**Background**

Contractors who empty earthen manure lagoons need the settled solids stirred up before pumping. Stirring from the bank leaves dead corners, and nobody should be out on the slurry. An established maker of manure equipment wants a remote-controlled amphibious agitation boat: it drives into the lagoon, floats, stirs, washes the banks with a slurry jet and drives out again.

**Goals**

- Give 8.9 kN of thrust from each stirrer, aimed so that it also moves the boat.
- Throw 12 m³/min of slurry, with up to 3 bar in the line. Aim the jet from straight down to level, and 30° to each side.
- Stir and wash at once; full ratings apply to each alone.
- Climb and cross banks of 1 in 3. Reach 4 km/h on firm ground and turn in a yard 20 m wide.
- Work 8 hours at full engine power on one filling.

**Constraints**

- 40 boats a year. Works cost under 200,000 dollars, with under 20,000 dollars of tooling.
- At most 8,000 kg with fuel, and 7.5 m long. It passes a shed door 4 m wide and 4 m high with its wheels straight.
- It floats fully fuelled with 10 % of its mass in reserve, and the engine stays clear of the slurry.
- It takes the buyer's 224 kW diesel power unit (12 V, SAE D four-bolt pump drive), 23.1-26 tyres on wheels with ten studs on a 335 mm circle, and 5 inch (127 mm) slurry hose.
- Stop buttons are on board and on the handset. Loss of the radio link stops the boat, and loss of current sets the brakes.
- The engine fan is guarded to ISO 13857.
- It lives outdoors, wet with corrosive, gritty slurry, and is serviced in farm workshops.

**Design reasoning**

## What the bank and the lagoon ask

I design for 7,144 kg with fuel, or 70 kN: 17.5 kN on each wheel.

- **Bank of 1 in 3:** 22.2 kN of slope pull plus about 6.7 kN of rolling drag makes 29 kN.
- **Crest:** its edge rises about 375 mm between the axles. The lowest point there, the slurry pump's bolt heads, is 650 mm up.
- **Stirring:** 8.9 kN on each propeller.
- **Jet:** 0.2 m³/s through a 127 mm bore leaves at 15.8 m/s and pushes back with 3.2 kN. The liner that the clamps need in the hose's mouth narrows it to 122 mm, which makes 3.4 kN.

## One hull that drives and floats

| Choice | Taken | Alternative, and why it loses |
|---|---|---|
| Buoyancy | Eight bought foam-filled floats in two side cages | Tyres alone displace 3.6 m³ and the boat sinks; one hole floods a hollow steel pontoon |
| Stirrers | One at each end, between the wheels | Beyond the tyres: 6,503 + 2 × 508 = 7,519 mm, already too long |
| Wheel drive | A hydraulic drive in each wheel | A cross axle at 864 mm height would run through the swinging propeller legs |
| Steering | Both axles | One axle alone turns at about 12 m radius, too wide for the yard |

The floats give about 8 × 0.5 = 4.0 m³, the tyres 4 × 0.9 = 3.6 m³ and the fuel tank 0.57 m³. That is 8.2 m³ before counting sealed tubes. I estimate the waterline at 1,430 mm above the tread; the engine's sump is at 1,550 mm.

The cages lie between the wheels and within their width. The tank lies low in the frame, with the engine above it. Front and rear corners, steering and propeller legs are the same parts turned half round, which spares drawings and jigs.

## Carrying a wheel outside the rail

Upper and lower rails of 100 × 150 × 6 tube stand 780 mm apart between centres. Each wheel's middle is 742 mm outside its rail, so it twists the corner with 17.5 × 0.742 = 13 kN m. If the upper rail's end took it all, shear would be 13 × 10⁶ / (2 × 94 × 144 × 6) = 80 MPa. S355 yields in shear at 205 MPa, which leaves the tube room for a twofold bump; fatigue of the welds is still to be worked out. Gussets tie rail and end beam.

Six M20 bolts hold each kingpin bracket, so a damaged corner can be changed without cutting the frame.

## Aiming the propellers

Each leg hangs on two crossed axes: roll 30° each way, and pitch 30° out and 40° in. Upright, it stirs the floor; tilted, it drives the boat. A hydraulic motor sits directly on the leg, since a shaft from the engine would need joints and gears across both axes.

An ideal 508 mm propeller needs 42 kW for 8.9 kN. The motor gives 800 N m × 101 rad/s = 81 kW, so about half may be lost.

The roll shaft is sized by a blow. The pitch cylinder yields when the shaft is bent by 29 kN m: 295 MPa in 100 mm of hardened and tempered 42CrMo4, which yields at 550 MPa. The notch at its shoulder and fatigue aren't counted yet.

## What each axis needs and gets

| Axis | Needs | Gets |
|---|---|---|
| Wheel | 29 kN × 0.864 m / 4 = 6.3 kN m | 7 kN m, peak 11 |
| Steering, wheels straight | 2 × 5.3 kN m / 0.279 m = 38 kN | 44 kN |
| Pitch | 8.9 kN × 0.18 m = 1.6 kN m, plus weight | 6 kN m |
| Roll | Weight and drag; thrust passes through the axis | 6 kN m |
| Gun lift | 3.4 kN × 0.079 m = 0.27 kN m, plus weight | 2 kN m |
| Gun slew | Hose stiffness; the jet is in line with the axis | 3 kN m |

The steering figure is for standing on dry concrete with brakes set: 17.5 kN × friction of 0.7 × an arm of about 0.43 m, from the wheel's offset and the tread's width, is 5.3 kN m a wheel. Full lock is worse; see the check.

The kingpin is 50 mm 42CrMo4 in greased bronze bushes. At peak wheel torque it bends at about 240 MPa.

## Slurry to the gun

A 457 mm impeller low in the frame delivers 12 m³/min at about 2 bar: 40 kW of flow from a 75 kW motor. A 2 mm shim sets the gap under its vanes and is swapped for a thinner one as they wear. The hose runs free from pipe to gun and bends with it, which saves a swivel that grit would wear. The gun's cylinders have port reliefs, so it gives way against the bank.

## Oil, current and fuel

Three pumps stand in line on the engine: 180 cm³ for the propellers, 130 cm³ for slurry pump or wheels, and a gear pump for the eight cylinders and the cooler's fan. A bracket with two rubber mounts carries their tail.

Each wheel's hoses drop through an open corner tube beside its kingpin, where steering bends them little. Spring brakes open only under charge oil through an energised valve. The stop button's two contacts separately drop the valve supply and the engine's run circuit.

The tank holds 568 litres. At about 59 L/h that is 9.6 hours. Baffles and a sump keep fuel at the pick-up on a bank.

## Pieces for forty boats a year

The tooling limit rules out press tools and casting patterns. Nearly everything is stock tube or plate, cut from a file and welded in jigs.

| Family | Material | Process and what it asks |
|---|---|---|
| Frame, cages | S355 tube | Sawn; crush tubes where bolts pass through |
| Brackets, knuckles, arms | S355 plate | Laser cut, some bent, welded; bearing seats finished after welding |
| Guards, hood, fenders, tank | S355 sheet, 3 to 4 mm | Laser cut and bent; open corners for the brake |
| Blades, impeller, pump casing | Wear steel, 450 HB | Laser cut, bent or rolled with wide radii; preheated for welding |
| Bearing housings, bosses, gun's slew post | S355 bar | Turned and welded; bearing bores finished afterwards |
| Pins, other shafts | 42CrMo4 | Turned; running fits ground where needed |
| Shims | Stainless 304 | Laser cut |
| Tyres, drives, cylinders, motors, floats, electrics except a small relay board | – | Bought |

## Building and servicing it

1. Weld and paint the frame. Slide in the tank from the rear, then the slurry pipe; build the slurry pump with its bearing housing on the bench and lift it in from below.
2. Bolt on kingpin brackets, steering and knuckles, then the wheel drives.
3. Hang the roll arms; build the two propeller legs on the bench and pin them on.
4. Lower the engine, add its pumps, then cooling, reservoir and valves.
5. Fit gun, electrics, cages with their floats, and wheels last.

Propeller hubs sit on a 1:10 cone and have threads for a puller. Oil filter cans unscrew downward, clear of the floats.

## Check against the brief

| Target | Verdict |
|---|---|
| 8.9 kN per stirrer | To be tested; power suffices while the propeller reaches 52 % of the ideal |
| 12 m³/min, 3 bar line | Not shown: the jet alone takes 1.5 of the pump's 2 bar. Losses in pipe and hose must be worked out, and the impeller run faster if they need more; the hose's pressure rating is to be confirmed |
| Jet aim | Met: straight down to 15° above level, 35° each side |
| Stir and wash at once | Separate circuits allow it, at an estimated 85 % of rated speeds with 185 kW left for both; to be tested |
| Bank of 1 in 3 | Pull and clearance suffice, and across the bank it stands while its centre of mass is under 3 × 1.42 = 4.3 m; grip to be tested |
| 4 km/h | Met: 5 km/h |
| 20 m yard | Met: about 17 m |
| 8 hours | 9.6 hours estimated; to be tested |
| 8,000 kg | Met: 7,144 kg |
| 7.5 m length | Met: 6.69 m, gun lowered |
| Shed door | Met: 3.43 m wide, 3.35 m high |
| 10 % reserve, engine clear | 14 % by volume fully sunk, but up to the engine only 0.12 × 6 = 0.72 m³, or 10 %: not shown until the waterline is calculated from the model. Engine 120 mm clear, and about 45 mm with both propellers reversed upright; to be tested |
| Given power unit, tyres, hose | Met: SAE D four-bolt, ten studs on 335 mm, 127 mm hose |
| Stops and brakes | Circuits provided; to be tested. The handset isn't in the model yet; its stop and a lost link act through the controller, whose performance level must be shown. Brakes hold 14 kN m a wheel against 4.8 on the bank |
| Fan guard | Open: slots of 8 and 20 mm need 20 and 120 mm; the blades are 42 and 157 mm away. Any wider, they need 80 and 850 mm, so they must be drawn narrower by the cutting tolerance |
| Slurry outdoors, farm service | Paint, plating, capped tubes, greased bushes and bolted units serve it; life to be tested. Level switches, dividers' coils and the cylinders' encoders lie under the waterline and must be IP68 |
| Cost and tooling | Not costed; stock sections, repeated ends and bought drives help, but parts, hours and jigs must be priced against both limits |

Open before release:

- At full lock, standing on dry concrete with brakes set, steering would need 54 kN against 44. A 70 mm bore instead of 63 would give 59; until then it must be steered rolling.
- Kingpin bushes see about 35 MPa at peak wheel torque, so their wear life must be calculated.
- The flow dividers' bypasses stand open for easy turning, so a wheel without grip spins until the operator closes them. The manual must ask for this before a bank.

## Propellers that could cut people or sink the boat

- The propellers are open below their cowls. People must keep away while they run. At each end a level switch with a vibrating fork hangs from the frame, and the controller keeps both propellers still unless both forks are wet. Their tips are 1,050 mm up. That is about 100 mm above the blades at full tilt. Upright at full thrust the propellers lift the boat by 1.8 m³ / 7 m² = 260 mm, and the forks stay about 120 mm under with a full tank. An empty one lifts it by another 0.48 / 7 = 69 mm and leaves about 50 mm. A jet aimed straight down lifts the bow as well; the front fork's depth must be worked out for it.
- On a bank of 1 in 3, a leg tilted fully out and sideways can still show about 90 mm of blade while its fork is wet. Both forks hang on the right: with the left side uphill, a leg tilted out and to the left can show about 270 mm. Upright, the blades are at least 150 mm under in both cases, so the legs must stay upright until the boat floats. The controller must enforce this through the cylinders' encoders; that lock isn't in the model yet. Slurry caked on a fork can also pass for a full lagoon, so the display must show both dry before each launch. How the forks foul is to be tested.
- Both propellers reversed upright at full thrust would pull down with 17.8 kN, more than the reserve I can count on. A screw in the propeller pump therefore stops its reverse stroke at 90 of 180 cm³. Half the speed gives a quarter of the thrust, 4.5 kN. With about 6 m² of floats and tyres at the waterline, the boat sinks by 0.45 / 6 = 75 mm, and the engine keeps 45 of its 120 mm. This is to be tested afloat with a full tank. To go astern, the boat tilts its legs the other way and keeps its full thrust.

design.py (build123d, millimetres) builds the pieces and their assembly, and ends with product, the parts list, where each made piece names the folder of its shop programs. Its other words: bodies: what moves as one, the first standing still; joins: how the copies of a body hold; joints: a tree, each at 0 in the pose drawn; stops: copies that meet at the end of a range; loops: pins that close a linkage; rolls: how it runs on the floor; cables: drawn only; order: each copy with the way it comes from, and how far; show: about six seconds of the product at work; along: threaded on before the wire is fixed; yearly: how many are made in a year; spec: the ratings, loads, sizes and flows of such a product; drives: what moves each axis; tools: tool points with their payload; tolerances: datums, sizes and fits that matter, by piece. Part 1 of 6:

FILE: design.py
"""Amphibious manure agitation boat: four steered wheels, two gimballed propellers, a slurry pump and a hose gun.

x points to the right, y forward, z up. What stands at each corner is sized for the right front one,
what stands at each end for the front one; the rear end is the front end turned half round.
"""

import math
from functools import cache

from build123d import *


X, Y, Z = Vector(1, 0, 0), Vector(0, 1, 0), Vector(0, 0, 1)


def sin(angle):
    return math.sin(math.radians(angle))


def cos(angle):
    return math.cos(math.radians(angle))


def tan(angle):
    return math.tan(math.radians(angle))


REAR_RACK = -55
REAR_ROLL = -3
REAR_SPIN = 120
TREAD_TURN = -5

# Stock sections: width, height, wall; the walls
RAIL = (100, 150, 6)
BEAM = (200, 150, 6)
STUB = (150, 150, 6)
POST = (100, 100, 6)
ARCH = (75, 50, 4)
STAY = (50, 50, 4)
CAGE_RAIL = (50, 75, 3)
CAGE_BAR = (50, 50, 3)
GRAB = (25, 25, 2)

# Fasteners: across flats, head height, nut height, lock nut height, pitch, clearance hole
HEX = {
    6: (10, 4, 5.2, 7, 1, 6.6),
    8: (13, 5.3, 6.8, 9.2, 1.25, 9),
    10: (16, 6.4, 8.4, 11.4, 1.5, 11),
    12: (18, 7.5, 10.8, 14.4, 1.75, 13.5),
    16: (24, 10, 14.8, 19.6, 2, 17.5),
    20: (30, 12.5, 18, 24, 2.5, 22),
}
CLEAR = {d: sizes[5] for d, sizes in HEX.items()}
CRUSH = {10: (16, 2.5), 12: (20, 3), 16: (24, 3)}  # tubes that carry a bolt's clamping force through a hollow section
CRUSH_HOLE = {d: sizes[0] + 0.2 for d, sizes in CRUSH.items()}
PIN_D, PIN_HOLE, PIN_PLAY = 25, 25.2, 0.1  # all cylinder and link pins
PIN_HEAD, LOOP = (36, 6), (14, 24, 37, 85)  # diameter, height; bar, bend radius, half width, height
WASHERS = {"Corner": (21, 37, 3), "Lift": (17.5, 56, 5), "Float": (13.5, 44, 4), "Snubbing": (17.5, 88, 5)}  # bore, outside, thickness
CLIP_GROOVE, CLIP_SLOT, CLIP_T = 23.9, 1.3, 1.2  # DIN 471, 25 mm
END_PLAY, FORK_PLAY = 1, 0.8  # along a turned journal; in a welded fork or across a stack of plates
CUP_PRESS, BUSH_PRESS, SEAL_PRESS = 0.06, {32: 0.08, 50: 0.1, 60: 0.1, 90: 0.1, 110: 0.1}, 0.25  # interference; the bushes' by their seat
NIPPLE_D = 6  # grease nipples, DIN 71412 A
WELD_PLAY = 0.4  # a cut hole round a boss that is welded into it
PLATE = 12
FACING = 1  # what a seat loses when it is faced after welding

# Frame
TOP = 1610  # top of the upper rails
UNDER = TOP - RAIL[1]
RAIL_X, RAIL_END = 680, 2444
INNER, OUTER = RAIL_X - RAIL[0] / 2, RAIL_X + RAIL[0] / 2
KEEL = 680  # underside of the lower rails
KNEE_Y, RISE = 1810, 30
LOW_Z = KEEL + RAIL[1] / 2
NOSE_Z = LOW_Z + (RAIL_END - KNEE_Y) * tan(RISE)
END_POST_Z = NOSE_Z + RAIL[1] / 2 / cos(RISE) - POST[1] / 2 * tan(RISE)
CAP_T = 6
BEAM_Y = 2144
BEAM_FACE, BEAM_BACK = BEAM_Y + BEAM[0] / 2, BEAM_Y - BEAM[0] / 2
STUB_LENGTH = 300
GUSSET_T, GUSSET_TIP = 5, 262
BEARER_YS = (356, -383)  # under the engine
SILL_YS = (750, -600)  # under the tank
CORNER_TUBE_Z = (1055, 1570)
CORNER_PLATE = (230, 290)
CORNER_X, CORNER_Z = OUTER + POST[1], 1250
CORNER_HOLES = [(u, v) for u in (-85, 85) for v in (-110, 0, 110)]
RIB, RIB_Z = (100, 62, 10), 55
LUG, LUG_HOLES = (110, 130), [(70, -35), (70, 35)]
LEAN, ARCH_Y, ARCH_TOP = 13, 1395, 2550
LAMP_BAR = (1120, 135, 6)
FRONT_LAMP_XS, FRONT_LAMP_Y = (-460, -220, 220, 400), 1325

# Wheels and steering
TYRE_D, TYRE_W, LUGS = 1727, 584, 15
AXLE_Z, AXLE_Y, WHEEL_X = TYRE_D / 2, 2388, 399  # WHEEL_X: from the kingpin to the tyre's middle
BEAD_D, RIM_W, RIM_T, WELL_D = 660, 508, 6, 582  # DW20 x 26 rim
STUD_CIRCLE, STUDS = 335, 10  # ten-stud M20 wheel flange
DISC_X, DISC_T = 417, 15
KING_X, KING_D, KING_BOSS_D, KING_SEAT = 1023, 50, 90, 60
KNUCKLE_T, KNUCKLE_LOW, KNUCKLE_HIGH = 16, 1126, 1360  # the room between the knuckle's two plates
KNUCKLE_IN, KNUCKLE_OUT, KNUCKLE_HALF = -79, 62, 183
KNUCKLE_ROOF, ROOF_T = (262, 158), 10  # over the axle, at the web and at the drive plate
BUSH_FLANGE = 5  # all plain bearings are flanged bronze bushes
KING_BOSS = KNUCKLE_HIGH - KNUCKLE_LOW - 2 * BUSH_FLANGE - FORK_PLAY
KING_FLAG = 68
NECK_T, NECK_W, NECK_H = 10, 100, 190
NECK_X = CORNER_X + 2 * PLATE
DRIVE_X, DRIVE_T, DRIVE_H, DRIVE_PILOT, DRIVE_CIRCLE = 280, 20 - FACING, 340, 220, 270  # the seat of the wheel drive, faced and bored after welding
DRIVE_SEAT = 316  # the faced ring
STEER_ARM = (-152, -279)
STEER_Y = AXLE_Y + STEER_ARM[1]
EYE_GAP, EYE_W = 32, 31  # the forks take the ball of an ISO 12240-4 K rod end, size 25
CLEVIS_SPACER, CLEVIS_SPACER_AT = 45, 73  # sawn from square bar
STEER_Z = KNUCKLE_HIGH + KNUCKLE_T + EYE_GAP / 2
CLEVIS_GRIP = KNUCKLE_T + EYE_GAP + PLATE
RACK_HALF, RACK_TRAVEL, RACK_PISTON = 370, 95, 40  # the piston bottoms at this travel: the inner wheel stands at 25 degrees, the outer at 18
TIE = KING_X + STEER_ARM[0] - RACK_HALF
ROD_END_NECK, JAM_NUT = 60, 12
PAD_X, PAD_T, PAD_HOLE_Y = 125, 25, 60

# Cylinders: bore, rod, closed length, stroke, widths of the two eyes
WORK_BAR, RELIEF_BAR = 220, 250  # the valve bank's main relief, and the port reliefs that let a cylinder yield to a blow
ROLL_RAM = (63, 35, 520, 222, (36, 36))
PITCH_RAM = (63, 35, 392, 198, (119, 63))
SLEW_RAM = (50, 24, 495, 252, (EYE_W, EYE_W))
LIFT_RAM = (50, 30, 730, 510, (189, 211))
GUN_RELIEFS = {"Slew": (110, 140), "Lift": (140, RELIEF_BAR)}  # bar, bore and rod side: the cylinders give way before the arm does when the gun meets the bank

# Gimbals
ROLL_Z, ROLL_Y = 1290, 2015  # the axis, and the outer end of its tube
PIVOT_TUBE, HANGER_T = 260, 20  # of the roll and slew bearings
PIVOT_JOURNAL = PIVOT_TUBE + 2 * BUSH_FLANGE + END_PLAY
# The pitch cylinder gives way when a blow bends the roll shaft by 29 kN m: 300 MPa in hardened and tempered 42CrMo4, which yields at 550
ROLL_D, ROLL_SEAT, ROLL_TUBE_D, ROLL_HEAD_D, ROLL_FLANGE_D = 100, 110, 140, 120, 124
ROLL_FILLET, THRUST_RING = 6, 8  # the ring bridges the shoulder's fillet
ROLL_BORE, ROLL_BUSH, ROLL_LAND = 106, 55, 57  # the tube's bore between its seats; a bush's length and its seat's depth
ROLL_JOURNAL = PIVOT_JOURNAL + THRUST_RING
ROLL_HANGER_W, ROLL_HANGER_AT = 180, (55, 235)
ARM_IN, ARM_HEAD = ROLL_HEAD_D / 2, 190
PITCH_PIN, PITCH_BASE, PITCH_ROD = (2450, 1010), (1950, 1040), (2420, 850)  # y, z
ROLL_RAM_Y, ROLL_BASE, ROLL_ROD = 1990, (-665, 1410), (-110, 1115)  # x, z
BULKHEAD_T, BULKHEAD_Y, BULKHEAD_ZS, ARM_TIE = 20, 2045, (1105, 1255), 90  # they carry the roll cylinder's force to the shaft
ROLL_EYE = ROLL_RAM[4][0]
ROLL_GRIP = ROLL_EYE + 1 + 2 * PLATE
EAR_IN, PITCH_BOSS_D, PITCH_SEAT = 32, 55, 32
PITCH_BOSS = 2 * (ARM_IN - BUSH_FLANGE) - FORK_PLAY
FLAG_T, FLAG_REACH = 6, 45

# Spindles, the same for both propellers and the pump; z is measured from the motor's seat
LEG_Y, LEG_Z = 2630, 945
HOUSING_D, HOUSING, COLLAR_D, COLLAR = 150, 305, 176, 30
FLANGE, FLANGE_T = 210, 25
SAE_D_PILOT, SAE_D_BOLTS, SAE_D_SHAFT = 152.4, 161.6, 44.45  # SAE J744 D, four bolts
SAE_D_SPIGOT, SAE_D_REACH, SAE_D_KEY = 12.7, 74.6, 11.11
MOTOR_HOLES = [(u * SAE_D_BOLTS / 2, v * SAE_D_BOLTS / 2) for u in (-1, 1) for v in (-1, 1)]
SHAFT_D, CUP_D, BEARING_T, CUP_T = 57.15, 96.84, 21, 15.9  # taper roller bearing 387A/382A
UPPER_CUP, LOWER_CUP = -155, -295  # the backs of the cups
THROAT_D, SHOULDER_D = 90, 68  # the throat leaves 2.5 of the upper cup's back free for a drift
CUP_LAND, CUP_PLAY = 18, 0.04  # only the upper cup is pressed, over this length; the lower one slides, to be set
CARRIER, SEAL_D, SEAL_T, SEALS, CARRIER_CIRCLE = 45, 79.38, 9.53, 4, 124  # four lip seals in a row, 2 1/4 x 3 1/8 x 3/8 inch
SEAL_LEAD, GREASE_ROOM = 2, 6  # two seals face the oil and two the slurry, with grease between the pairs
GREASE_WAY, GREASE_X, GREASE_CORE, GREASE_TAP = 4, -57, 5, 10  # drilled down from a nipple on the housing, through shim and carrier
SHIM_T = 0.5  # under the seal carrier; chosen from 0.1 to 1 to leave the bearings 0.03 to 0.08 of end play
CARRIER_RING, MOTOR_RING, RING_SQUEEZE = 2, 2.5, 0.2  # the cords of the two O-rings
COUPLING_D, COUPLING_Z, COUPLING_PLAY = 70, (-150, -16), 0.8  # a keyed sleeve between motor and shaft
SHAFT_TOP, HUB_TOP, HUB, HUB_D = -77, -362, 92, 130
HUB_BORE, TAPER = 56, 10  # the hub is drawn onto a 1:10 cone, this wide at its top
PULLER_D, PULLER_CIRCLE, PULLER_DEPTH = 12, 100, 24  # two threads in the hub for a puller, kept clean by grub screws
TOP_KEY, HUB_KEY = (SAE_D_KEY, SAE_D_KEY, 63.5, 6.26, -114), (16, 10, 80, 8, -408)  # ANSI B17.1, DIN 6885: width, height, length, depth, middle
END_THREAD, CONE_GRIP, KEY_PLAY, COUPLING_FIT = 45, 0.03, 0.04, 0.05
PROP_D, BLADES, BLADE_T, BLADE_PITCH, BLADE_Z = 508, 5, 12, 29, -412
BLADE_ROOT = (-48, 58)  # its chord on the hub, from the crease to the leading edge
FIN_T, FIN_HOLES = 16, [(122, -73), (122, -173)]
COWL_T, COWL_NOSE, COWL_BAR_T = 4, 145, 10

# Slurry pump and line
PUMP_Y, PUMP_TURN, PUMP_EAR = -1440, 30, 400
VOLUTE_T, VOLUTE_H, EAR_R = 10, 160, 80
VOLUTE_R = PUMP_EAR - VOLUTE_T
CASING_RIB, CASING_RIB_AT = (850, 100), (150, 28)  # two, on the top plate beside the bearing housing
PUMP_FLOOR = KEEL + PLATE
FLOOR_T, FLOOR_HOLE, COVER_SHIM = 20, 470, 2  # the shim is changed for a thinner one as vanes and wear plate wear
PUMP_BASE = PUMP_FLOOR - FLOOR_T
PUMP_DECK = PUMP_FLOOR + VOLUTE_H + PLATE
PUMP_Z = PUMP_DECK + HOUSING
IMPELLER_D, EYE_D, VANE_T, VANE_L, VANE_H = 457, 250, 12, 213, 99  # the vanes run 2 over the wear plate
BACK_VANE = (82, 225, 45)  # from radius, to radius, height
SUCTION_CIRCLE, FOOT_CIRCLE = 516, 204
PIPE_D, PIPE_WALL, ELBOW_R, TEE_ARM = 152.4, 3, 152.4, 143  # 6 inch tube
PIPE_FLANGE_D, PIPE_CIRCLE, GASKET_T, RISER = 245, 205, 3, 110
JOINT_T = 2 * PLATE + 0.8 * GASKET_T  # the gasket is squeezed by a fifth
PIPE_X, RISER_Y = PUMP_EAR * cos(PUMP_TURN), PUMP_EAR * sin(PUMP_TURN)
PIPE_Z = PUMP_DECK + 2 * RISER + JOINT_T + ELBOW_R
MAIN_Y, MAIN_PIPE, BARB = PUMP_Y + RISER_Y + TEE_ARM + JOINT_T, 1900, 170
HOSE_D, HOSE_BORE, HOSE_TAIL = 150, 127, 105  # 5 inch suction hose
BARB_RIDGES, BARB_CLAMPS = (67, 25), (85, 43)  # from the barb's end; a clamp lies behind each ridge
LINER, LINER_LENGTH = (128, 3), 420  # a steel tube in the gun's end of the hose, for the clamps to squeeze it on
U_BOLT_HALF, PIPE_HANGER_T = 83, 8

# Fuel tank, 568 litres
TANK_W, TANK_H, TANK_T, TANK_YS = 880, 335, 4, (-850, 1150)
TANK_FOOT = (1040, 90, 8)
TANK_Z = KEEL + POST[1] + TANK_FOOT[2]
TANK_BOLT_X, FILLER, FILLER_H = 485, (-40, 620), 110
SPOUT_AT, SPOUT_RISE, SPOUT_D, SPOUT_LENGTH = (-540, 445, 1750), 25, 60.3, 650  # the filler reaches out over the left floats
FILLER_D, FILLER_PITCH, FILLER_THREAD = 59.61, 2.309, 26  # G 2, for a 2 inch hose tail
FILLER_TAIL, FILLER_BEAD = 51, 54  # both ends of the filler hose
VENT, VENT_D, VENT_BORE = (-110, 720), 16, 12  # a hose leads the tank's air to the top of the spout while fuel runs in
VENT_OFFSET, VENT_ZS = 45, (590, 530)  # its tail beside the spout: where it enters, and where it ends
TANK_Y, BAFFLE_YS, WEIR = sum(TANK_YS) / 2, (-200, 480), 130  # on a bank the baffles hold fuel back in the middle bay
SUMP_H, SUMP_MOUTH, DIP_GAP = 80, (120, 70), 15  # under the tank's middle; on a 3:1 bank it keeps 1.5 litres over the dip tubes' ends
FUEL_PORTS = [(-30, TANK_Y), (30, TANK_Y)]  # feed and return both dip into the sump
DRAIN_D, DRAIN_PITCH, DRAIN_RING = 20, 1.5, 1.5  # DIN 908 plug on a DIN 7603 ring
SENDER = (370, TANK_Y)

SLEW_Y, SLEW_TOP = 2345, 1655  # the axis, and the top of its tube
SLEW_D, SLEW_SEAT, SLEW_TUBE_D, SLEW_HEAD_D, SLEW_FLANGE_D = 80, 90, 120, 100, 112
SLEW_HANGER_W, SLEW_HANGER_AT = 150, (55, 205)
GUN_PAD, GUN_PAD_Z = (250, 275), 1522
GUN_PAD_HOLES = [(u, v) for u in (-100, 100) for v in (-110, 110)]
GUN_FLOOR, SLEW_TAIL, SLEW_ANCHOR_X, ANCHOR_T = 1680, 210, 620, 10
GUN_IN, GUN_T = 95, 10
GUN_FOOT, GUN_FOOT_H, GUN_FOOT_T = 126, 60, 8  # a deck on the back plate holds the post a second time
GUN_BOX, GUN_BOX_AT, GUN_RISE = (780, 40, 5), (2744, 2015), 29  # length, depth, wall; y, z. Two like webs close a box between the plates, against twist
LIFT_PIN, LIFT_BASE, LIFT_ROD = (3245, 2245), (2470, 1800), (3200, 1890)  # y, z
CRADLE_IN, CRADLE_T, NOZZLE_Y, CRADLE_Z = GUN_IN + GUN_T + 1, 8, 3324, (1400, 1980)
LIFT_D, LIFT_SEAT, LIFT_BOSS_D, LIFT_BOSS, LIFT_PAD = 40, 50, 70, 32, 17  # the cradle turns in greased bushes on two pins that are bolted to the arm
LIFT_OUT = CRADLE_IN + LIFT_BOSS + BUSH_FLANGE + END_PLAY / 2
NOZZLE_Z, CLAMP_ZS, BAND_Z, CLAMP_T, SQUEEZE = (1320, 1960), (1420, 1690), 1360, 10, 1

# Cages and floats
CAGE_Y, CAGE_HALF, CAGE_IN = 30, 1290, OUTER + 20
CAGE_END = CAGE_HALF - CAGE_BAR[0] / 2
CAGE_TOP_X, CAGE_TOP_Z, CAGE_LOW_X, CAGE_LOW_Z = 1689, 1445, 1659, 712.5  # middles of the outer rails
CAGE_POST_Z = (CAGE_LOW_Z + CAGE_RAIL[1] / 2, CAGE_TOP_Z - CAGE_RAIL[1] / 2)
CAGE_LEAN = math.degrees(math.atan2(CAGE_TOP_X - CAGE_LOW_X, CAGE_POST_Z[1] - CAGE_POST_Z[0]))
CAGE_SLOPE, CAGE_EAVE, CAGE_MID_Z = 8, 1580, 1255
CAGE_PAD, CAGE_PAD_Z = (150, 560, 10), 1145
CAGE_PAD_HOLES = [(45, v) for v in (-230, 0, 230)]
FLOAT_L, FLOAT_W, FLOAT_H, FLOAT_LIP, FLOAT_X, FLOAT_Z = 1219, 914, 508, 30, 1199, 1301  # 4 x 3 foot dock float
FLOAT_HOLE = (FLOAT_W / 2 - 35, FLOAT_L / 2 - 45)
FLOAT_BORE = 24  # round a crush tube, with room for the polyethylene to grow; an ISO 7094 washer spreads the lift
TAB_T, LADDER_T, LADDER_OUT = 16, 8, 15
GRAB_X, GRAB_Y, GRAB_H = CAGE_TOP_X + 5, 310, 410
FENDER_T, FENDER_BOLT_XS = 4, (900, 1270, 1600)

# Power unit
CRANK_Z, ENGINE_FACE, PUMP_LENGTH = 1880, 570, 300
MOUNT_X, MOUNT_H, ENGINE_FOOT = 330, 45, 15
MOUNT_COLLAR, MOUNT_SLEEVE, REBOUND_H = 48, 26, 25  # each foot lies between two rubber cushions; its bolt clamps only a sleeve
# The pumps' tail stands on two more mounts. Its bracket is tightened with the pumps lifted by 1 kN, which takes their moment off the engine's pad:
# the engine's front mounts then carry 3.0 kN each, the rear ones 1.9 kN
TAIL_X, TAIL_HALF = 140, 190
FAN_Z, FAN_RING, SHROUD, SHROUD_R = 440, 780, 140, 412  # over the crank; the shroud's bore, its depth, and half across its eight flats
FAN_GUARD_YS, FAN_GUARD_BOLT_Y, FAN_GUARD_HOLE, FAN_GUARD_SEAM = (-780, -600), -760, 130, 2
FAN_SLOTS = {"wrap": (8, 12), "face": (20, 25)}  # width and step. ISO 13857 asks for 20 and 120 behind such slots; the blades are 42 and 157 away
BELT_GUARD_YS = (-575, -480)
RADIATOR_YS, RADIATOR_Z, RADIATOR_H, RADIATOR_BEARER_Y = (-1140, -880), 1860, 930, -970
STAND_T, STAND_Y, STAND_BOLT_X, RADIATOR_BOLT_X = 6, -1050, 300, 440
BRACE_T, BRACE_W, BRACE_TOP, BRACE_FOOT = 8, 40, (-920, 2150), (BEARER_YS[1], TOP + 40)  # y, z; they hold the radiator upright
SHEET = 3
GUARD_X, GUARD_FACE_X, GUARD_YS = 557, 500, (-1320, -1220, -1085)  # face, end of the chamfers, front edge
GUARD_LIP_X, GUARD_KEEL_X = 466, 452
GUARD_TOP, GUARD_CHIN, GUARD_BOLT_Y, GUARD_BOLT_ZS = 2810, 1787, -1112, (1950, 2300, 2600, 2740)
GRILLE_Z, GRILLE_IN, SLATS, SLAT_STEP, GRILLE_BOLT_X = (1895, 2690), 458, 7, 101.5, 481
LAMP_XS, STUB_AERIAL_X, LAMP_Y = (-525, -312, 312, 525), -435, -1180
MAST_T, MAST_TOP, MAST_REACH, HEIGHT = 6, 2995, 55, 3353
HOOD_Z, HOOD_BOLT_AT, CHEEK_BOLTS = (1753, 2590), (260, 860), [(305, 320), (305, 258)]
COOLER_YS, COOLER_AT, COOLER_PITCH = (530, 1200), 600, 500
COVER_POST_Y, COVER_BOLT_AT = 800, (230, 480)
COOLER_POST, COVER_POST = COOLER_AT + COOLER_PITCH / 2 + 50, COVER_BOLT_AT[1] + 40
UPRIGHT, UPRIGHT_XS, UPRIGHT_Y, UPRIGHT_HOLES = (210, 510, 8), (660, -644), 140, [(-70, 470), (70, 470)]
UPRIGHT_RIB = (54, 420)  # it reaches across the rail
FILTER_HALF, CAN_AT = 140, (60, 75)  # the cans hang over the rail, clear of the float, and drop 200 when unscrewed
RESERVOIR, DECK_T = (390, 1115), 12
RESERVOIR_HOLES = [(u, v) for u in (-110, 110) for v in (-130, 30)]
DIVIDER_Y, SPLITTER_Y, DIVIDER_Z = 1705, 700, 1520  # one for each axle, and one between the axles
DEF_X, DEF_Y, DEF_Z, DEF_SIDE, DEF_T = -710, -430, 1890, -912, 6  # exhaust fluid tank
DEF_HOLES = [(u, v) for u in (-90, 100) for v in (-70, 70)]
DEF_CAP, DEF_FRONT, DEF_H = (-135, 125), -230, 680  # the cap stands in the open, in a notch of the cover
DEF_COVER = [(-390, 2683), (-820, 2683), (-820, 2328), (-625, 2016), (-625, DEF_Z)]  # y, z
DEF_COVER_HOLES = [(y, z) for y in (-560, -300) for z in (2000, 2480)]

# Shelf and electrics
SHELF_XS, SHELF_Y, SHELF_W, SHELF_Z, SHELF_T = (545, 1500), -350, 340, 1990, 5
LID_CROWN, LID_WALL, RADIO_HALF = 80, 5, 165  # the radio box stands on the battery lid and comes off with it
RADIO_HOLES = [(u, v) for u in (-90, 90) for v in (-70, 70)]
BATTERY_X, CONTROL_X, RADIO_X, PANEL_X = 741, 1146, 700, 1450
BATTERY_BOX, BATTERY_FLOOR, CELL, POLE_XS, POLE_Y, POLE_Z = (325, 360, 230), 18, (312, 346, 170), (-55, 55), 120, 206
ISOLATOR_Y, ISOLATOR_ZS = (193, 240), (150, 228)  # on the battery box, over the plus cable's hole
BOX_HOLES = [(u, v) for u in (-110, 110) for v in (-70, 70)]
CONTROL_BOX, BOX_WALL, BOX_FLOOR = (352, 300, 170), 4, 14
LID_SCREWS = [(u * 163, v * 137) for u in (-1, 1) for v in (-1, 1)]
BOARD, BOARD_AT, BOSS_H = (120, 90, 1.6, 3), (0, -75), 12  # length, width, thickness, corners
INLET, POLE_STEP = (57, 42), 5.08  # the mouths of the board's terminals: at its two ends, and toward the controller
BOARD_HOLES = [(u * 54, v * 39) for u in (-1, 1) for v in (-1, 1)]
CONTROLLER_AT, CONTROLLER_HOLES = (0, 60), [(-90, 0), (90, 0)]
GLAND_XS, GLAND_Z = (-100, -50, 0, 50, 100), 84
PANEL_Z, DISPLAY_AT, STOP_AT = 2085, (-45, 0), (90, 0)
LID_H, STUD = 58, 20
SWITCH_AT, SWITCH_H, FORK = (598, 2382, 1110), 75, 60  # level switches at both ends: over the blades at full tilt, and under the slurry when full thrust lifts the boat
SWITCH_D, SWITCH_PITCH, SWITCH_THREAD = 20.955, 1.814, 16  # G 1/2


class Place:
    """An origin and three directions. On a mirrored side they are left-handed: a piece that is
    symmetric about its own XZ plane is then simply turned over."""

    def __init__(self, origin=(0, 0, 0), z=Z, x=None, y=None):
        self.origin, self.z = Vector(origin), Vector(z).normalized()
        x = Vector(x) if x is not None else X if abs(self.z.X) < 0.9 else Y
        self.x = (x - self.z * x.dot(self.z)).normalized()
        self.y = Vector(y) if y is not None else self.z.cross(self.x)

    def way(self, v):
        v = Vector(v)
        return self.x * v.X + self.y * v.Y + self.z * v.Z

    def point(self, p):
        return self.origin + self.way(p)

    def own(self, v):
        return Vector(Vector(v).dot(self.x), Vector(v).dot(self.y), Vector(v).dot(self.z))

    @property
    def location(self):
        return Location(Plane(self.origin, x_dir=self.x, z_dir=self.z))

    def __mul__(self, other):
        if isinstance(other, Place):
            return Place(self.point(other.origin), self.way(other.z), self.way(other.x), self.way(other.y))
        return self.location * other


def at(x=0, y=0, z=0, up=Z, along=None):
    return Place((x, y, z), up, along)


def level(x=0, y=0, z=0, along=X):
    """For a plate that lies flat; its sketch is a plan."""
    return Place((x, y, z), Z.cross(along), along)


def lengthwise(x=0, y=0, z=0):
    """For an upright plate along the boat; its sketch has y and z."""
    return Place((x, y, z), Z, Y)


def swung(axis, angle, about=(0, 0, 0)):
    x, z, about = X.rotate(Axis((0, 0, 0), axis), angle), Z.rotate(Axis((0, 0, 0), axis), angle), Vector(about)
    return Place(about - Place(z=z, x=x).way(about), z, x)


def each(frames, *places):
    """The places within each of the frames."""
    return [frame * place for frame in frames for place in places]


def behind(places, grip):
    """The nuts of bolts that pass through grip."""
    return each(places, at(z=-grip, up=-Z))


def ring(d, count, start=0):
    return [(d / 2 * cos(start + 360 * k / count), d / 2 * sin(start + 360 * k / count)) for k in range(count)]


def outline(points):
    """A flat face through corners (x, y, z), or (x, y, z, radius) where they are rounded."""
    corners, runs = [Vector(p[:3]) for p in points], []
    for k, (point, corner) in enumerate(zip(points, corners)):
        if len(point) < 4:
            runs.append((corner, None, corner))
            continue
        back, on = (corners[k - 1] - corner).normalized(), (corners[(k + 1) % len(corners)] - corner).normalized()
        half, radius = back.get_angle(on) / 2, point[3]
        crown = corner + (back + on).normalized() * (radius / sin(half) - radius)
        runs.append((corner + back * radius / tan(half), crown, corner + on * radius / tan(half)))
    edges = []
    for (start, crown, end), following in zip(runs, runs[1:] + runs[:1]):
        if crown is not None:
            edges.append(Edge.make_three_point_arc(start, crown, end))
        if (following[0] - end).length > 1e-6:
            edges.append(Edge.make_line(end, following[0]))
    return Face(Wire(edges))


def figure(points):
    """An outline for a sketch: corners (u, v) or (u, v, radius)."""
    return outline([(p[0], p[1], 0, *p[2:]) for p in points])


def oblong(w, h, r=0, u=0, v=0):
    return [(u + a * w / 2, v + b * h / 2, *[r][: r > 0]) for a, b in ((-1, -1), (1, -1), (1, 1), (-1, 1))]


def both_sides(points):
    """A symmetric outline from its right half."""
    return points + [(-p[0], *p[1:]) for p in reversed(points)]


def bores(d, centres):
    return [(u, v, d) for u, v in centres]


def plate(t, shape, holes=(), windows=()):
    """A cut plate, drawn on XZ and t thick about it. holes: (u, v, diameter)."""
    with BuildPart() as part:
        with BuildSketch(Plane.XZ):
            if isinstance(shape, list):
                add(figure(shape))
            else:
                Circle(shape / 2)
            for u, v, d in holes:
                with Locations((u, v)):
                    Circle(d / 2, mode=Mode.SUBTRACT)
            for window in windows:
                add(figure(window), mode=Mode.SUBTRACT)
        extrude(amount=t / 2, both=True)
    return part.part


def tube(section, length, start=0, end=0, holes=()):
    """A sawn hollow section along X, (width, height, wall) or (diameter, wall). The ends slant by
    start and end degrees as z rises. holes: (x, diameter, direction), right through."""
    over = section[0] + section[1]
    with BuildPart() as part:
        with BuildSketch(Plane.YZ.offset(-over)):
            if len(section) == 2:
                Circle(section[0] / 2)
                Circle(section[0] / 2 - section[1], mode=Mode.SUBTRACT)
            else:
                w, h, wall = section
                RectangleRounded(w, h, 2 * wall)
                RectangleRounded(w - 2 * wall, h - 2 * wall, wall, mode=Mode.SUBTRACT)
        extrude(amount=length + 2 * over)
        split(bisect_by=Plane((0, 0, 0), z_dir=(1, 0, -tan(start))))
        split(bisect_by=Plane((length, 0, 0), z_dir=(-1, 0, tan(end))))
        for x, d, way in holes:
            rod(X * x - way * over, X * x + way * over, d, Mode.SUBTRACT)
    return part.part


def turned(*profile):
    """A round piece along Z from corners (diameter, z), or (diameter, z, chamfer)."""
    corners, points = [Vector(p[0] / 2, p[1]) for p in profile], []
    for k, (point, corner) in enumerate(zip(profile, corners)):
        beside = (corners[k - 1], corners[(k + 1) % len(corners)]) if len(point) > 2 else ()
        points += [corner + (other - corner).normalized() * point[2] for other in beside] or [corner]
    with BuildPart() as part:
        with BuildSketch(Plane.XZ):
            add(figure([(p.X, p.Y) for p in points]))
        revolve(axis=Axis.Z)
    return part.part


def tapped_end(d, z, way, depth=END_THREAD):
    """The corners of a blind tapped hole in a turned piece, from its mouth at z inward, with the drill's point."""
    core, drilled = d - HEX.get(d, [2] * 5)[4], depth + 10
    return [(d, z), (d, z + way * depth), (core, z + way * depth), (core, z + way * drilled), (0, z + way * (drilled + core / 2 / tan(70)))]


def trimmed(points, a, inward, setback, span):
    """A sheet's face without the strip that its bend takes, drawn in to the bend's ends."""
    depth, kept = [(Vector(p[:3]) - a).dot(inward) - setback for p in points], []
    for k, point in enumerate(points):
        following = (k + 1) % len(points)
        if depth[k] > 0:
            kept.append(point)
        if (depth[k] > 0) != (depth[following] > 0):
            here, there = Vector(point[:3]), Vector(points[following][:3])
            cut = here + (there - here) * depth[k] / (depth[k] - depth[following])
            steps = [cut]
            if span and min((cut - e).length for e in span) > 0.01:
                end = min(span, key=lambda e: (cut - e).length)
                steps = [cut + ((here if depth[k] > 0 else there) - cut).normalized() * (1.5 * (cut - end).length + 1), end]
            kept += [tuple(s) for s in (steps if depth[k] > 0 else steps[::-1])]
    return kept


def folded(t, r, out, *faces):
    """Sheet bent on the brake, inside radius r. faces: the corners of its flats on one skin, each
    sharing an edge with an earlier one. The metal lies toward out from the first."""
    def normal(face):
        corners = [Vector(p[:3]) for p in face]
        return sum((p.cross(q) for p, q in zip(corners, corners[1:] + corners[:1])), Vector()).normalized()

    def sides(face):
        return [(p[:3], q[:3]) for p, q in zip(face, face[1:] + face[:1])]

    faces = [list(face) for face in faces]
    if normal(faces[0]).dot(Vector(out)) < 0:
        faces[0].reverse()
    flats, bends = [faces[0]], []
    for k, face in enumerate(faces[1:], 1):
        parent, (a, b) = next((i, s) for i in range(k) for s in sides(faces[i]) if s in sides(face) or s[::-1] in sides(face))
        if (a, b) in sides(face):
            face.reverse()
        flats.append(face)
        a, line = Vector(a), (Vector(b) - Vector(a)).normalized()
        first, second = normal(faces[parent]), normal(face)
        angle, convex = first.get_angle(second), first.cross(second).dot(line) > 0
        setback = (r if convex else r + t) * tan(angle / 2)
        inward = {parent: first.cross(line), k: line.cross(second)}
        reach = [[(Vector(p[:3]) - a).dot(line) for p in trimmed(flats[i], a, way, setback, None) if abs((Vector(p[:3]) - a).dot(way) - setback) < 1e-4] for i, way in inward.items()]
        span = [max(min(ends) for ends in reach), min(max(ends) for ends in reach)]
        for i, way in inward.items():
            flats[i] = trimmed(flats[i], a, way, setback, [a + way * setback + line * s for s in span])
        p, q = (a + inward[parent] * setback + line * s for s in span)
        hinge = Axis(p - first * r, line) if convex else Axis(p + first * (r + t), -line)
        bends.append((outline([tuple(c) for c in (p, q, q + first * t, p + first * t)]), hinge, angle))
    with BuildPart() as part:
        for flat in flats:
            extrude(outline(flat), amount=t, dir=normal(flat))
        for section, hinge, angle in bends:
            revolve(section, hinge, angle)
    return part.part


def strip(t, r, out, line, low, high):
    """Sheet of one width, from x = low to high, folded along a line of corners (y, z)."""
    return folded(t, r, out, *[[(low, *p), (high, *p), (high, *q), (low, *q)] for p, q in zip(line, line[1:])])


def block(xs, ys, zs, r=0, mode=Mode.ADD):
    """Adds a box between the limits, its edges rounded by r."""
    box = Solid.make_box(*(abs(b - a) for a, b in (xs, ys, zs)), Plane((min(xs), min(ys), min(zs))))
    add(box.fillet(r, box.edges()) if r else box, mode=mode)


def rod(p, q, d, mode=Mode.ADD):
    """Adds a cylinder from p to q."""
    run = Vector(q) - Vector(p)
    add(Solid.make_cylinder(d / 2, run.length, Plane(p, z_dir=run)), mode=mode)


def drill(places, d, depth, above=0):
    """Cuts holes down from the places."""
    for place in places:
        rod(place.point((0, 0, above)), place.point((0, 0, -depth)), d, Mode.SUBTRACT)


def bent(d, radius, *points):
    """Round bar along a line of corners, each bent to the radius."""
    with BuildPart() as part:
        with BuildLine() as path:
            FilletPolyline(*points, radius=radius)
        with BuildSketch(Plane(path.line @ 0, z_dir=path.line % 0)):
            Circle(d / 2)
        sweep(path=path.line)
    return part.part


def drilled(shape, places, d, depth=20):
    with BuildPart() as part:
        add(shape)
        drill(places, d, depth, depth)
    return part.part


def other_hand(shape):
    with BuildPart() as part:
        add(mirror(shape, Plane.YZ, mode=Mode.PRIVATE))
    return part.part


# Sizes that follow from the others, and hole patterns that two pieces share
ARCH_HALF = RAIL_X - (ARCH_TOP - TOP) * tan(LEAN) + 35
ARCH_FACE = ARCH_Y + ARCH[0] / 2
LAMP_BAR_Y = ARCH_FACE - 4 - LAMP_BAR[1] / 2
U_BOLT_Y = 55
NECK_LENGTH = KING_X - NECK_X - math.sqrt((KING_BOSS_D / 2) ** 2 - (NECK_W / 2 - NECK_T) ** 2)
ROOF_SLOPE = math.degrees(math.atan2(KNUCKLE_ROOF[0] - KNUCKLE_ROOF[1], DRIVE_X - KNUCKLE_OUT))
DRIVE_HOLES = ring(DRIVE_CIRCLE, 8, 22.5)
DRIVE_TAPS = [at(u, v, 0, -Z) for u, v in DRIVE_HOLES]
STEER_FOOT = UNDER - PAD_T - STEER_Z
STEER_BOLTS = [at(x, y, STEER_FOOT - 20, -Z) for x in (-PAD_X, PAD_X) for y in (-PAD_HOLE_Y, PAD_HOLE_Y)]
CARRIER_HOLES = ring(CARRIER_CIRCLE, 6, 30)
OIL_PORTS = [at(HOUSING_D / 2, 0, z, X) for z in (-95, -255)]  # to fill above the upper bearing, and to drain
PILOT_FLOOR = -SAE_D_SPIGOT - (1 - RING_SQUEEZE) * MOTOR_RING
CUP_SEAT, CUP_BORE = CUP_D - CUP_PRESS, CUP_D + CUP_PLAY
RING_FLOOR, RING_Z = CUP_BORE - 2 * (1 - RING_SQUEEZE) * CARRIER_RING, LOWER_CUP - 4.5
GREASE_Z = LOWER_CUP - SEAL_LEAD - SEALS / 2 * SEAL_T - GREASE_ROOM / 2
GREASE_INLET, GREASE_CROSS = (at(-HOUSING_D / 2, 0, z, -X) for z in (-270, GREASE_Z))
CONE_TOP = HUB_TOP + (SHAFT_D + CONE_GRIP - HUB_BORE) * TAPER
RACE, RACE_D = 13, 85  # slope and small diameter of the cup's raceway
PORT_X, PORT_Y = 205, -150
PIPE_HOLES = ring(PIPE_CIRCLE, 6, 30)
SUCTION_HOLES, FOOT_HOLES = ring(SUCTION_CIRCLE, 4, 45), ring(FOOT_CIRCLE, 4, 45)
PUMP_BOLTS = [(s * (INNER - u), v) for s in (-1, 1) for u, v in LUG_HOLES]
PAD_TAPS = [at(u, 0, v, Y) for u, v in MOTOR_HOLES]
ENGINE_FEET = [at(x, y, TOP + MOUNT_H + ENGINE_FOOT - CRANK_Z) for x in (-MOUNT_X, MOUNT_X) for y in BEARER_YS]
TAIL_Y = CAGE_Y + CAGE_END
TAIL_FEET = [at(x, TAIL_Y, ENGINE_FEET[0].origin.Z) for x in (-TAIL_X, TAIL_X)]
TAIL_FACE = ENGINE_FACE + 2 * PUMP_LENGTH + FLANGE_T
FAN_CORNER = SHROUD_R * tan(22.5)
FAN_GUARD_HOLES = [at(FAN_GUARD_BOLT_Y - FAN_GUARD_YS[0], SHROUD_R * cos(a), SHROUD_R * sin(a), (0, cos(a), sin(a))) for a in (-45, 0, 45)]
FAN_GUARDS = [at(0, FAN_GUARD_YS[0], CRANK_Z + FAN_Z, Z * s, Y) for s in (1, -1)]  # left, right: the same half, turned over
FAN_GUARD_TAPS = each(FAN_GUARDS, *FAN_GUARD_HOLES)
PULLER_TAPS = [at(u, v, HUB_TOP - HUB, -Z) for u, v in ring(PULLER_CIRCLE, 2, 90)]
MOUNT_STACK = MOUNT_H + ENGINE_FOOT + REBOUND_H
SPOUT = at(*SPOUT_AT, (-cos(SPOUT_RISE), 0, sin(SPOUT_RISE)))
GUARD_TAPS = [at(s * GUARD_X, GUARD_BOLT_Y, z, X * s) for s in (1, -1) for z in GUARD_BOLT_ZS]
RADIATOR_TAPS = [at(x, RADIATOR_BEARER_Y, RADIATOR_Z, -Z) for x in (-RADIATOR_BOLT_X, RADIATOR_BOLT_X)]
BRACE_TAPS = [at(s * GUARD_X, *BRACE_TOP, X * s) for s in (1, -1)]
RADIATOR_ORIGIN = at(0, -RADIATOR_BEARER_Y, -RADIATOR_Z)  # from the boat's coordinates to the radiator's and the guard's
GRILLE_BOLT_ZS = (GRILLE_Z[0] + 50, sum(GRILLE_Z) / 2, GRILLE_Z[1] - 50)
COOLER_TAPS = [at(s * (COOLER_YS[1] - COOLER_YS[0]) / 2, v * COOLER_PITCH / 2, 0, -Z) for s in (-1, 1) for v in (-1, 1)]
UPRIGHT_TAPS = [at(0, u, 0, -X) for u, _ in UPRIGHT_HOLES]
RESERVOIR_TAPS = [at(u, v, 0, -Z) for u, v in RESERVOIR_HOLES]
DIVIDER_TAPS = [at(0, v, 0) for _, v in LUG_HOLES]
DEF_TAPS = [at(u, v, 0, -Z) for u, v in DEF_HOLES] + [at(DEF_SIDE - DEF_X, y - DEF_Y, z - DEF_Z, -X) for y, z in DEF_COVER_HOLES]
BOX_TAPS = [at(u, v, 0, -Z) for u, v in BOX_HOLES]
RADIO_TAPS = [at(u, v, 0, -Z) for u, v in RADIO_HOLES]
BATTERY_TAPS = [at(0, s * (BATTERY_BOX[1] / 2 + 15), BATTERY_BOX[2]) for s in (-1, 1)]
BOARD_TAPS = [at(BOARD_AT[0] + u, BOARD_AT[1] + v, BOX_FLOOR + BOSS_H) for u, v in BOARD_HOLES]
CONTROLLER_TAPS = [at(CONTROLLER_AT[0] + u, CONTROLLER_AT[1] + v, BOX_FLOOR + BOSS_H) for u, v in CONTROLLER_HOLES]
LID_TAPS = [at(u, v, CONTROL_BOX[2]) for u, v in LID_SCREWS]
DISPLAY_TAPS = [at(u, v, 0, -Z) for u, v in ((-50, 45), (50, 45), (-50, -45), (50, -45))]


# Frame


def make_upper_rail():
    return tube(RAIL, 2 * RAIL_END)


def make_lower_rail():
    return tube(RAIL, 2 * KNEE_Y, RISE / 2, -RISE / 2)


def make_rising_rail():
    return tube(RAIL, (RAIL_END - KNEE_Y) / cos(RISE), RISE / 2, RISE)


def make_end_post():
    return tube(POST, UNDER - END_POST_Z, RISE)


def make_side_post():
    return tube(POST, UNDER - KEEL - RAIL[1])


def make_corner_tube():
    """Open at both ends: the wheel's hoses drop through it."""
    return tube(POST, CORNER_TUBE_Z[1] - CORNER_TUBE_Z[0], 20, -35)


def make_end_beam():
    return tube(BEAM, 2 * INNER)


def make_stub_beam():
    return tube(STUB, STUB_LENGTH)


def cross_member(bolt_x, d):
    return tube(POST, 2 * INNER, holes=[(INNER + x, CRUSH_HOLE[d], Z) for x in (-bolt_x, bolt_x)])


def make_cross_member():
    return tube(POST, 2 * INNER)


def make_upper_cross_member():
    return cross_member(TAIL_X, 16)


def make_engine_bearer():
    return cross_member(MOUNT_X, 16)


def make_radiator_bearer():
    return cross_member(STAND_BOLT_X, 12)


def make_tank_sill():
    return cross_member(TANK_BOLT_X, 12)


def make_engine_crush_tube():
    return tube(CRUSH[16], POST[1])


def make_sill_crush_tube():
    return tube(CRUSH[12], POST[1])


def make_hood_crush_tube():
    return tube(CRUSH[10], ARCH[0])


def make_post_crush_tube():
    return tube(CRUSH[10], STAY[1])


def make_rail_cap():
    return plate(CAP_T, oblong(RAIL[0] - 4, RAIL[1] - 4, 10))


def make_nose_cap():
    return plate(CAP_T, oblong(RAIL[0] - 4, RAIL[1] / cos(RISE) - 4, 10))


def make_stub_cap():
    return plate(CAP_T, oblong(STUB[0] - 4, STUB[1] - 4, 10))


def make_post_cap():
    return plate(SHEET, oblong(STAY[0] - 2, STAY[1] - 2, 6))


def make_gusset_right():
    """Its origin is the top of the corner between rail and beam."""
    tip, shoulder = (GUSSET_TIP - INNER, 0, -72), (0, 185, -58)
    return folded(GUSSET_T, 8, Y, [tip, shoulder, (0, 185, -247), (GUSSET_TIP - INNER, 0, -136)], [tip, shoulder, (0, 0, -13)])


def make_gusset_left():
    return other_hand(make_gusset_right())


def make_corner_plate():
    return plate(PLATE, oblong(*CORNER_PLATE, 25), bores(CLEAR[20], CORNER_HOLES))


def make_corner_rib():
    return plate(RIB[2], [(0, 0), (RIB[0], 0), (RIB[0], 8), (10, RIB[1]), (0, RIB[1])])


def make_mounting_lug():
    return plate(PLATE, [(0, -LUG[1] / 2), (LUG[0], -LUG[1] / 2, 20), (LUG[0], LUG[1] / 2, 20), (0, LUG[1] / 2)], bores(CLEAR[16], LUG_HOLES))


def make_switch_bracket():
    return plate(PLATE, [(0, -25), (60, -25, 15), (60, 25, 15), (0, 25)], [(INNER - SWITCH_AT[0], 0, SWITCH_D)])


def make_cage_pad():
    return plate(CAGE_PAD[2], oblong(*CAGE_PAD[:2], 15), bores(CLEAR[16], CAGE_PAD_HOLES))


def make_arch_leg():
    holes = [(s, CRUSH_HOLE[10], Y) for s in HOOD_BOLT_AT] + [(s, CRUSH_HOLE[10], Z) for s in COVER_BOLT_AT]
    return tube(ARCH, (ARCH_TOP - TOP) / cos(LEAN), -LEAN, -LEAN, holes)


def make_arch_bar():
    return tube(ARCH, 2 * ARCH_HALF)


def make_lamp_bar():
    return plate(LAMP_BAR[2], oblong(*LAMP_BAR[:2], 10), bores(CLEAR[8], [(x, FRONT_LAMP_Y - LAMP_BAR_Y) for x in FRONT_LAMP_XS]))


def make_cooler_post():
    return tube(STAY, COOLER_POST, -LEAN, holes=[(COOLER_AT + s * COOLER_PITCH / 2, CRUSH_HOLE[10], Z) for s in (-1, 1)])


def make_cover_post():
    return tube(STAY, COVER_POST, -LEAN, holes=[(s, CRUSH_HOLE[10], Z) for s in COVER_BOLT_AT])


def make_shelf_post():
    return tube(STAY, SHELF_Z - SHELF_T - TOP)


def make_tray_post():
    return tube(STAY, DEF_Z - DEF_T - TOP)


def make_upright():
    w, h, t = UPRIGHT
    return plate(t, both_sides([(w / 2, 0), (w / 2, h, 20)]), bores(CLEAR[10], UPRIGHT_HOLES))


def make_upright_rib():
    w, h = UPRIGHT_RIB
    return plate(UPRIGHT[2], [(0, 0), (w, 0), (w, 100), (15, h), (0, h)])


def make_spout_bracket():
    """It stands across the rail, under the filler spout."""
    high = SPOUT_AT[2] - TOP + (RAIL_X + SPOUT_AT[0]) * tan(SPOUT_RISE) - SPOUT_D / 2 / cos(SPOUT_RISE)
    return plate(PLATE, [(-38, 0), (38, 0), (60, high - 60 * tan(SPOUT_RISE)), (-60, high + 60 * tan(SPOUT_RISE))])


def make_reservoir_deck():
    return plate(DECK_T, [(-160, -180, 20), (310, -180), (310, 200), (-160, 200, 20)], bores(CLEAR[10], RESERVOIR_HOLES))


def make_pipe_hanger():
    t, drop = PIPE_HANGER_T, TOP - 20 - PIPE_Z - PIPE_D / 2
    return drilled(strip(t, 12, Y, [(0, drop), (0, 0), (90, 0)], -115, 115), [at(x, U_BOLT_Y) for x in (-U_BOLT_HALF, U_BOLT_HALF)], CLEAR[12])


def make_tie_down_ring():
    with BuildPart() as part:
        with BuildSketch(Plane.XZ.offset(-11)):
            add(figure(both_sides([(46, -105, 45), (46, 8, 22)])))
            add(figure(both_sides([(30, -89, 29), (30, -8, 6)])), mode=Mode.SUBTRACT)
        extrude(amount=8, both=True)
        fillet(part.edges().filter_by(Plane.XZ), 7)
        block((-24, 24), (0, 25), (-24, 24), 5)  # keeper
    return part.part


# Kingpin brackets, knuckles and wheels


def make_neck_cheek():
    return plate(NECK_T, oblong(NECK_LENGTH, NECK_H, u=NECK_LENGTH / 2))


def make_neck_plate():
    half = NECK_W / 2 - NECK_T
    return plate(NECK_T, [(0, -half), (NECK_LENGTH - 8, -half), (NECK_LENGTH - 8, half), (0, half)], [(KING_X - NECK_X, 0, KING_BOSS_D + WELD_PLAY)])


def grease_port(outside, length):
    return at(outside / 2, 0, length / 2, X)


def sleeve(outside, bore, length):
    """It takes a bush at each end; grease goes in between them."""
    shape = turned((bore, 0, 1), (outside, 0, 1), (outside, length, 1), (bore, length, 1))
    with BuildPart() as part:
        add(shape)
        drill([grease_port(outside, length)], NIPPLE_D, outside / 2, 1)
    return part.part


def make_grease_nipple():
    with BuildPart() as part:
        with BuildSketch():
            RegularPolygon(3.5, 6, major_radius=False)
        extrude(amount=3)
        add(turned((0, -5.5), (NIPPLE_D, -5.5), (NIPPLE_D, 3), (4.8, 4), (4.8, 6), (6.5, 7.5), (4.5, 10), (0, 10)))
    return part.part


def make_kingpin_boss():
    return sleeve(KING_BOSS_D, KING_SEAT, KING_BOSS)


def flanged_bush(bore, seat, flange, length):
    """Its bore is as much oversize as its outside, and closes to 0.02 over size when it is pressed in."""
    inside, outside = bore + BUSH_PRESS[seat], seat + BUSH_PRESS[seat]
    return turned((inside, BUSH_FLANGE, 0.5), (flange, BUSH_FLANGE), (flange, 0), (outside, 0), (outside, -length, 0.8), (inside, -length, 0.5))


def make_kingpin_bush():
    return flanged_bush(KING_D, KING_SEAT, 85, 55)


def plain_pin(d, length):
    return turned((0, 0), (d - PIN_PLAY, 0, 1), (d - PIN_PLAY, -length, 2), (0, -length))


def make_kingpin():
    return plain_pin(KING_D, KNUCKLE_HIGH - KNUCKLE_LOW + 2 * KNUCKLE_T + PLATE + 8)


def flag(t, pin, wide, reach, bolt):
    """The keeper that is welded to a pin's head and bolted beside it."""
    with BuildPart() as part:
        with BuildSketch(Plane.XZ):
            Circle(wide / 2)
            with Locations((reach, 0)):
                Circle(1.7 * bolt)
            add(figure(both_flanks(wide / 2, 1.7 * bolt, reach)))
            Circle((pin + WELD_PLAY / 2) / 2, mode=Mode.SUBTRACT)
            with Locations((reach, 0)):
                Circle(CLEAR[bolt] / 2, mode=Mode.SUBTRACT)
        extrude(amount=t / 2, both=True)
    return part.part


def both_flanks(big, small, reach):
    lean = (big - small) / reach
    rise = math.sqrt(1 - lean**2)
    return [(big * lean, -big * rise), (reach + small * lean, -small * rise), (reach + small * lean, small * rise), (big * lean, big * rise)]


def make_kingpin_flag():
    return flag(PLATE, KING_D, 100, KING_FLAG, 12)


def make_lifting_loop():
    """For drawing the kingpin and slinging the knuckle; the boat is not lifted by it."""
    d, radius, half, high = LOOP
    return bent(d, radius, (-half, 0, 0), (-half, 0, high), (half, 0, high), (half, 0, 0))


def make_knuckle_top(bore=KING_D):
    x, y = STEER_ARM
    shape = [(KNUCKLE_IN, KNUCKLE_HALF), (KNUCKLE_IN, -170, 20), (x - 52, y + 2, 28), (x - 2, y - 42, 28), (-15, -285, 30), (KNUCKLE_OUT, -KNUCKLE_HALF), (KNUCKLE_OUT, KNUCKLE_HALF)]
    return plate(KNUCKLE_T, shape, [(0, 0, bore), (0, KING_FLAG, 12), (x, y, PIN_HOLE)])

def make_knuckle_bottom(bore=KING_D):
    return plate(KNUCKLE_T, oblong(KNUCKLE_OUT - KNUCKLE_IN, 2 * (KNUCKLE_HALF - KNUCKLE_T), u=(KNUCKLE_OUT + KNUCKLE_IN) / 2), [(0, 0, bore)])


def make_knuckle_side():
    top = KNUCKLE_HIGH - AXLE_Z
    high, low = (z + ROOF_T for z in KNUCKLE_ROOF)
    return plate(KNUCKLE_T, [(KNUCKLE_IN, top), (KNUCKLE_IN, 146, 15), (KNUCKLE_OUT, -10, 40), (DRIVE_X, -150), (DRIVE_X, low), (KNUCKLE_OUT, high, 30), (KNUCKLE_OUT, top)])


def make_knuckle_roof():
    """It closes the two sides to a channel, against the drive's torque."""
    length = (DRIVE_X - KNUCKLE_OUT - ROOF_T * sin(ROOF_SLOPE)) / cos(ROOF_SLOPE)
    return plate(ROOF_T, oblong(length, 2 * (KNUCKLE_HALF - KNUCKLE_T)))


def make_knuckle_web():
    return plate(PLATE, oblong(2 * (KNUCKLE_HALF - KNUCKLE_T), KNUCKLE_HIGH - KNUCKLE_LOW))


def make_drive_plate(rough=0):
    """z = 0 is the drive's seat. rough: as it is cut, with so much left in the pilot."""
    with BuildPart() as part:
        with BuildSketch(Plane.XY.offset(FACING)):
            RectangleRounded(2 * KNUCKLE_HALF, DRIVE_H, 15)
            Circle((DRIVE_PILOT - rough) / 2, mode=Mode.SUBTRACT)
            with Locations(*DRIVE_HOLES):
                Circle(CLEAR[16] / 2, mode=Mode.SUBTRACT)
        extrude(amount=-DRIVE_T - FACING)
        if not rough:
            rod((0, 0, 0), (0, 0, FACING), DRIVE_SEAT, Mode.SUBTRACT)
    return part.part


def make_clevis_lug():
    return plate(PLATE, oblong(132, 60, 22, u=36), [(0, 0, PIN_HOLE)])


def make_clevis_spacer():
    return plate(EYE_GAP, oblong(CLEVIS_SPACER, CLEVIS_SPACER, u=CLEVIS_SPACER_AT))


def make_wheel_motor():
    """The fixed half of the wheel drive: piston motor, brake and spindle. z runs outward from its seat."""
    with BuildPart() as part:
        add(turned((0, -175), (150, -175, 8), (150, -130), (178, -130, 5), (178, -DRIVE_T), (DRIVE_PILOT - 0.05, -DRIVE_T, 1), (DRIVE_PILOT - 0.05, 0), (310, 0, 2), (310, 30, 4),
                   (270, 34), (270, 76), (150, 76), (150, 150), (180, 150), (180, 180), (0, 180)))
        block((-60, 60), (-60, 60), (-195, -170), 6)  # port block
        drill(DRIVE_TAPS, 16, 27)
    return part.part


def make_wheel_hub():
    """The turning half: ring gear drum, wheel flange and studs."""
    seat = DISC_X - DRIVE_X - DRIVE_T
    with BuildPart() as part:
        add(turned((150.2, 76.3), (282, 76.3, 2), (282, seat - 22), (385, seat - 22, 3), (385, seat), (280, seat), (280, seat + 25, 2), (268, seat + 25), (268, 258, 4), (252, 258),
                   (252, 279, 3), (60, 279), (60, 284, 2), (0, 284), (0, 180.3), (181, 180.3), (181, 149.7), (150.2, 149.7)))
        for u, v in ring(STUD_CIRCLE, STUDS):
            rod((u, v, seat), (u, v, seat + 45), 20)
        for u, v in ring(224, 12):
            rod((u, v, 279), (u, v, 285), 13)  # cover screws
        for u, v in ring(150, 2):
            rod((u, v, 279), (u, v, 284), 26)  # oil plugs
    return part.part
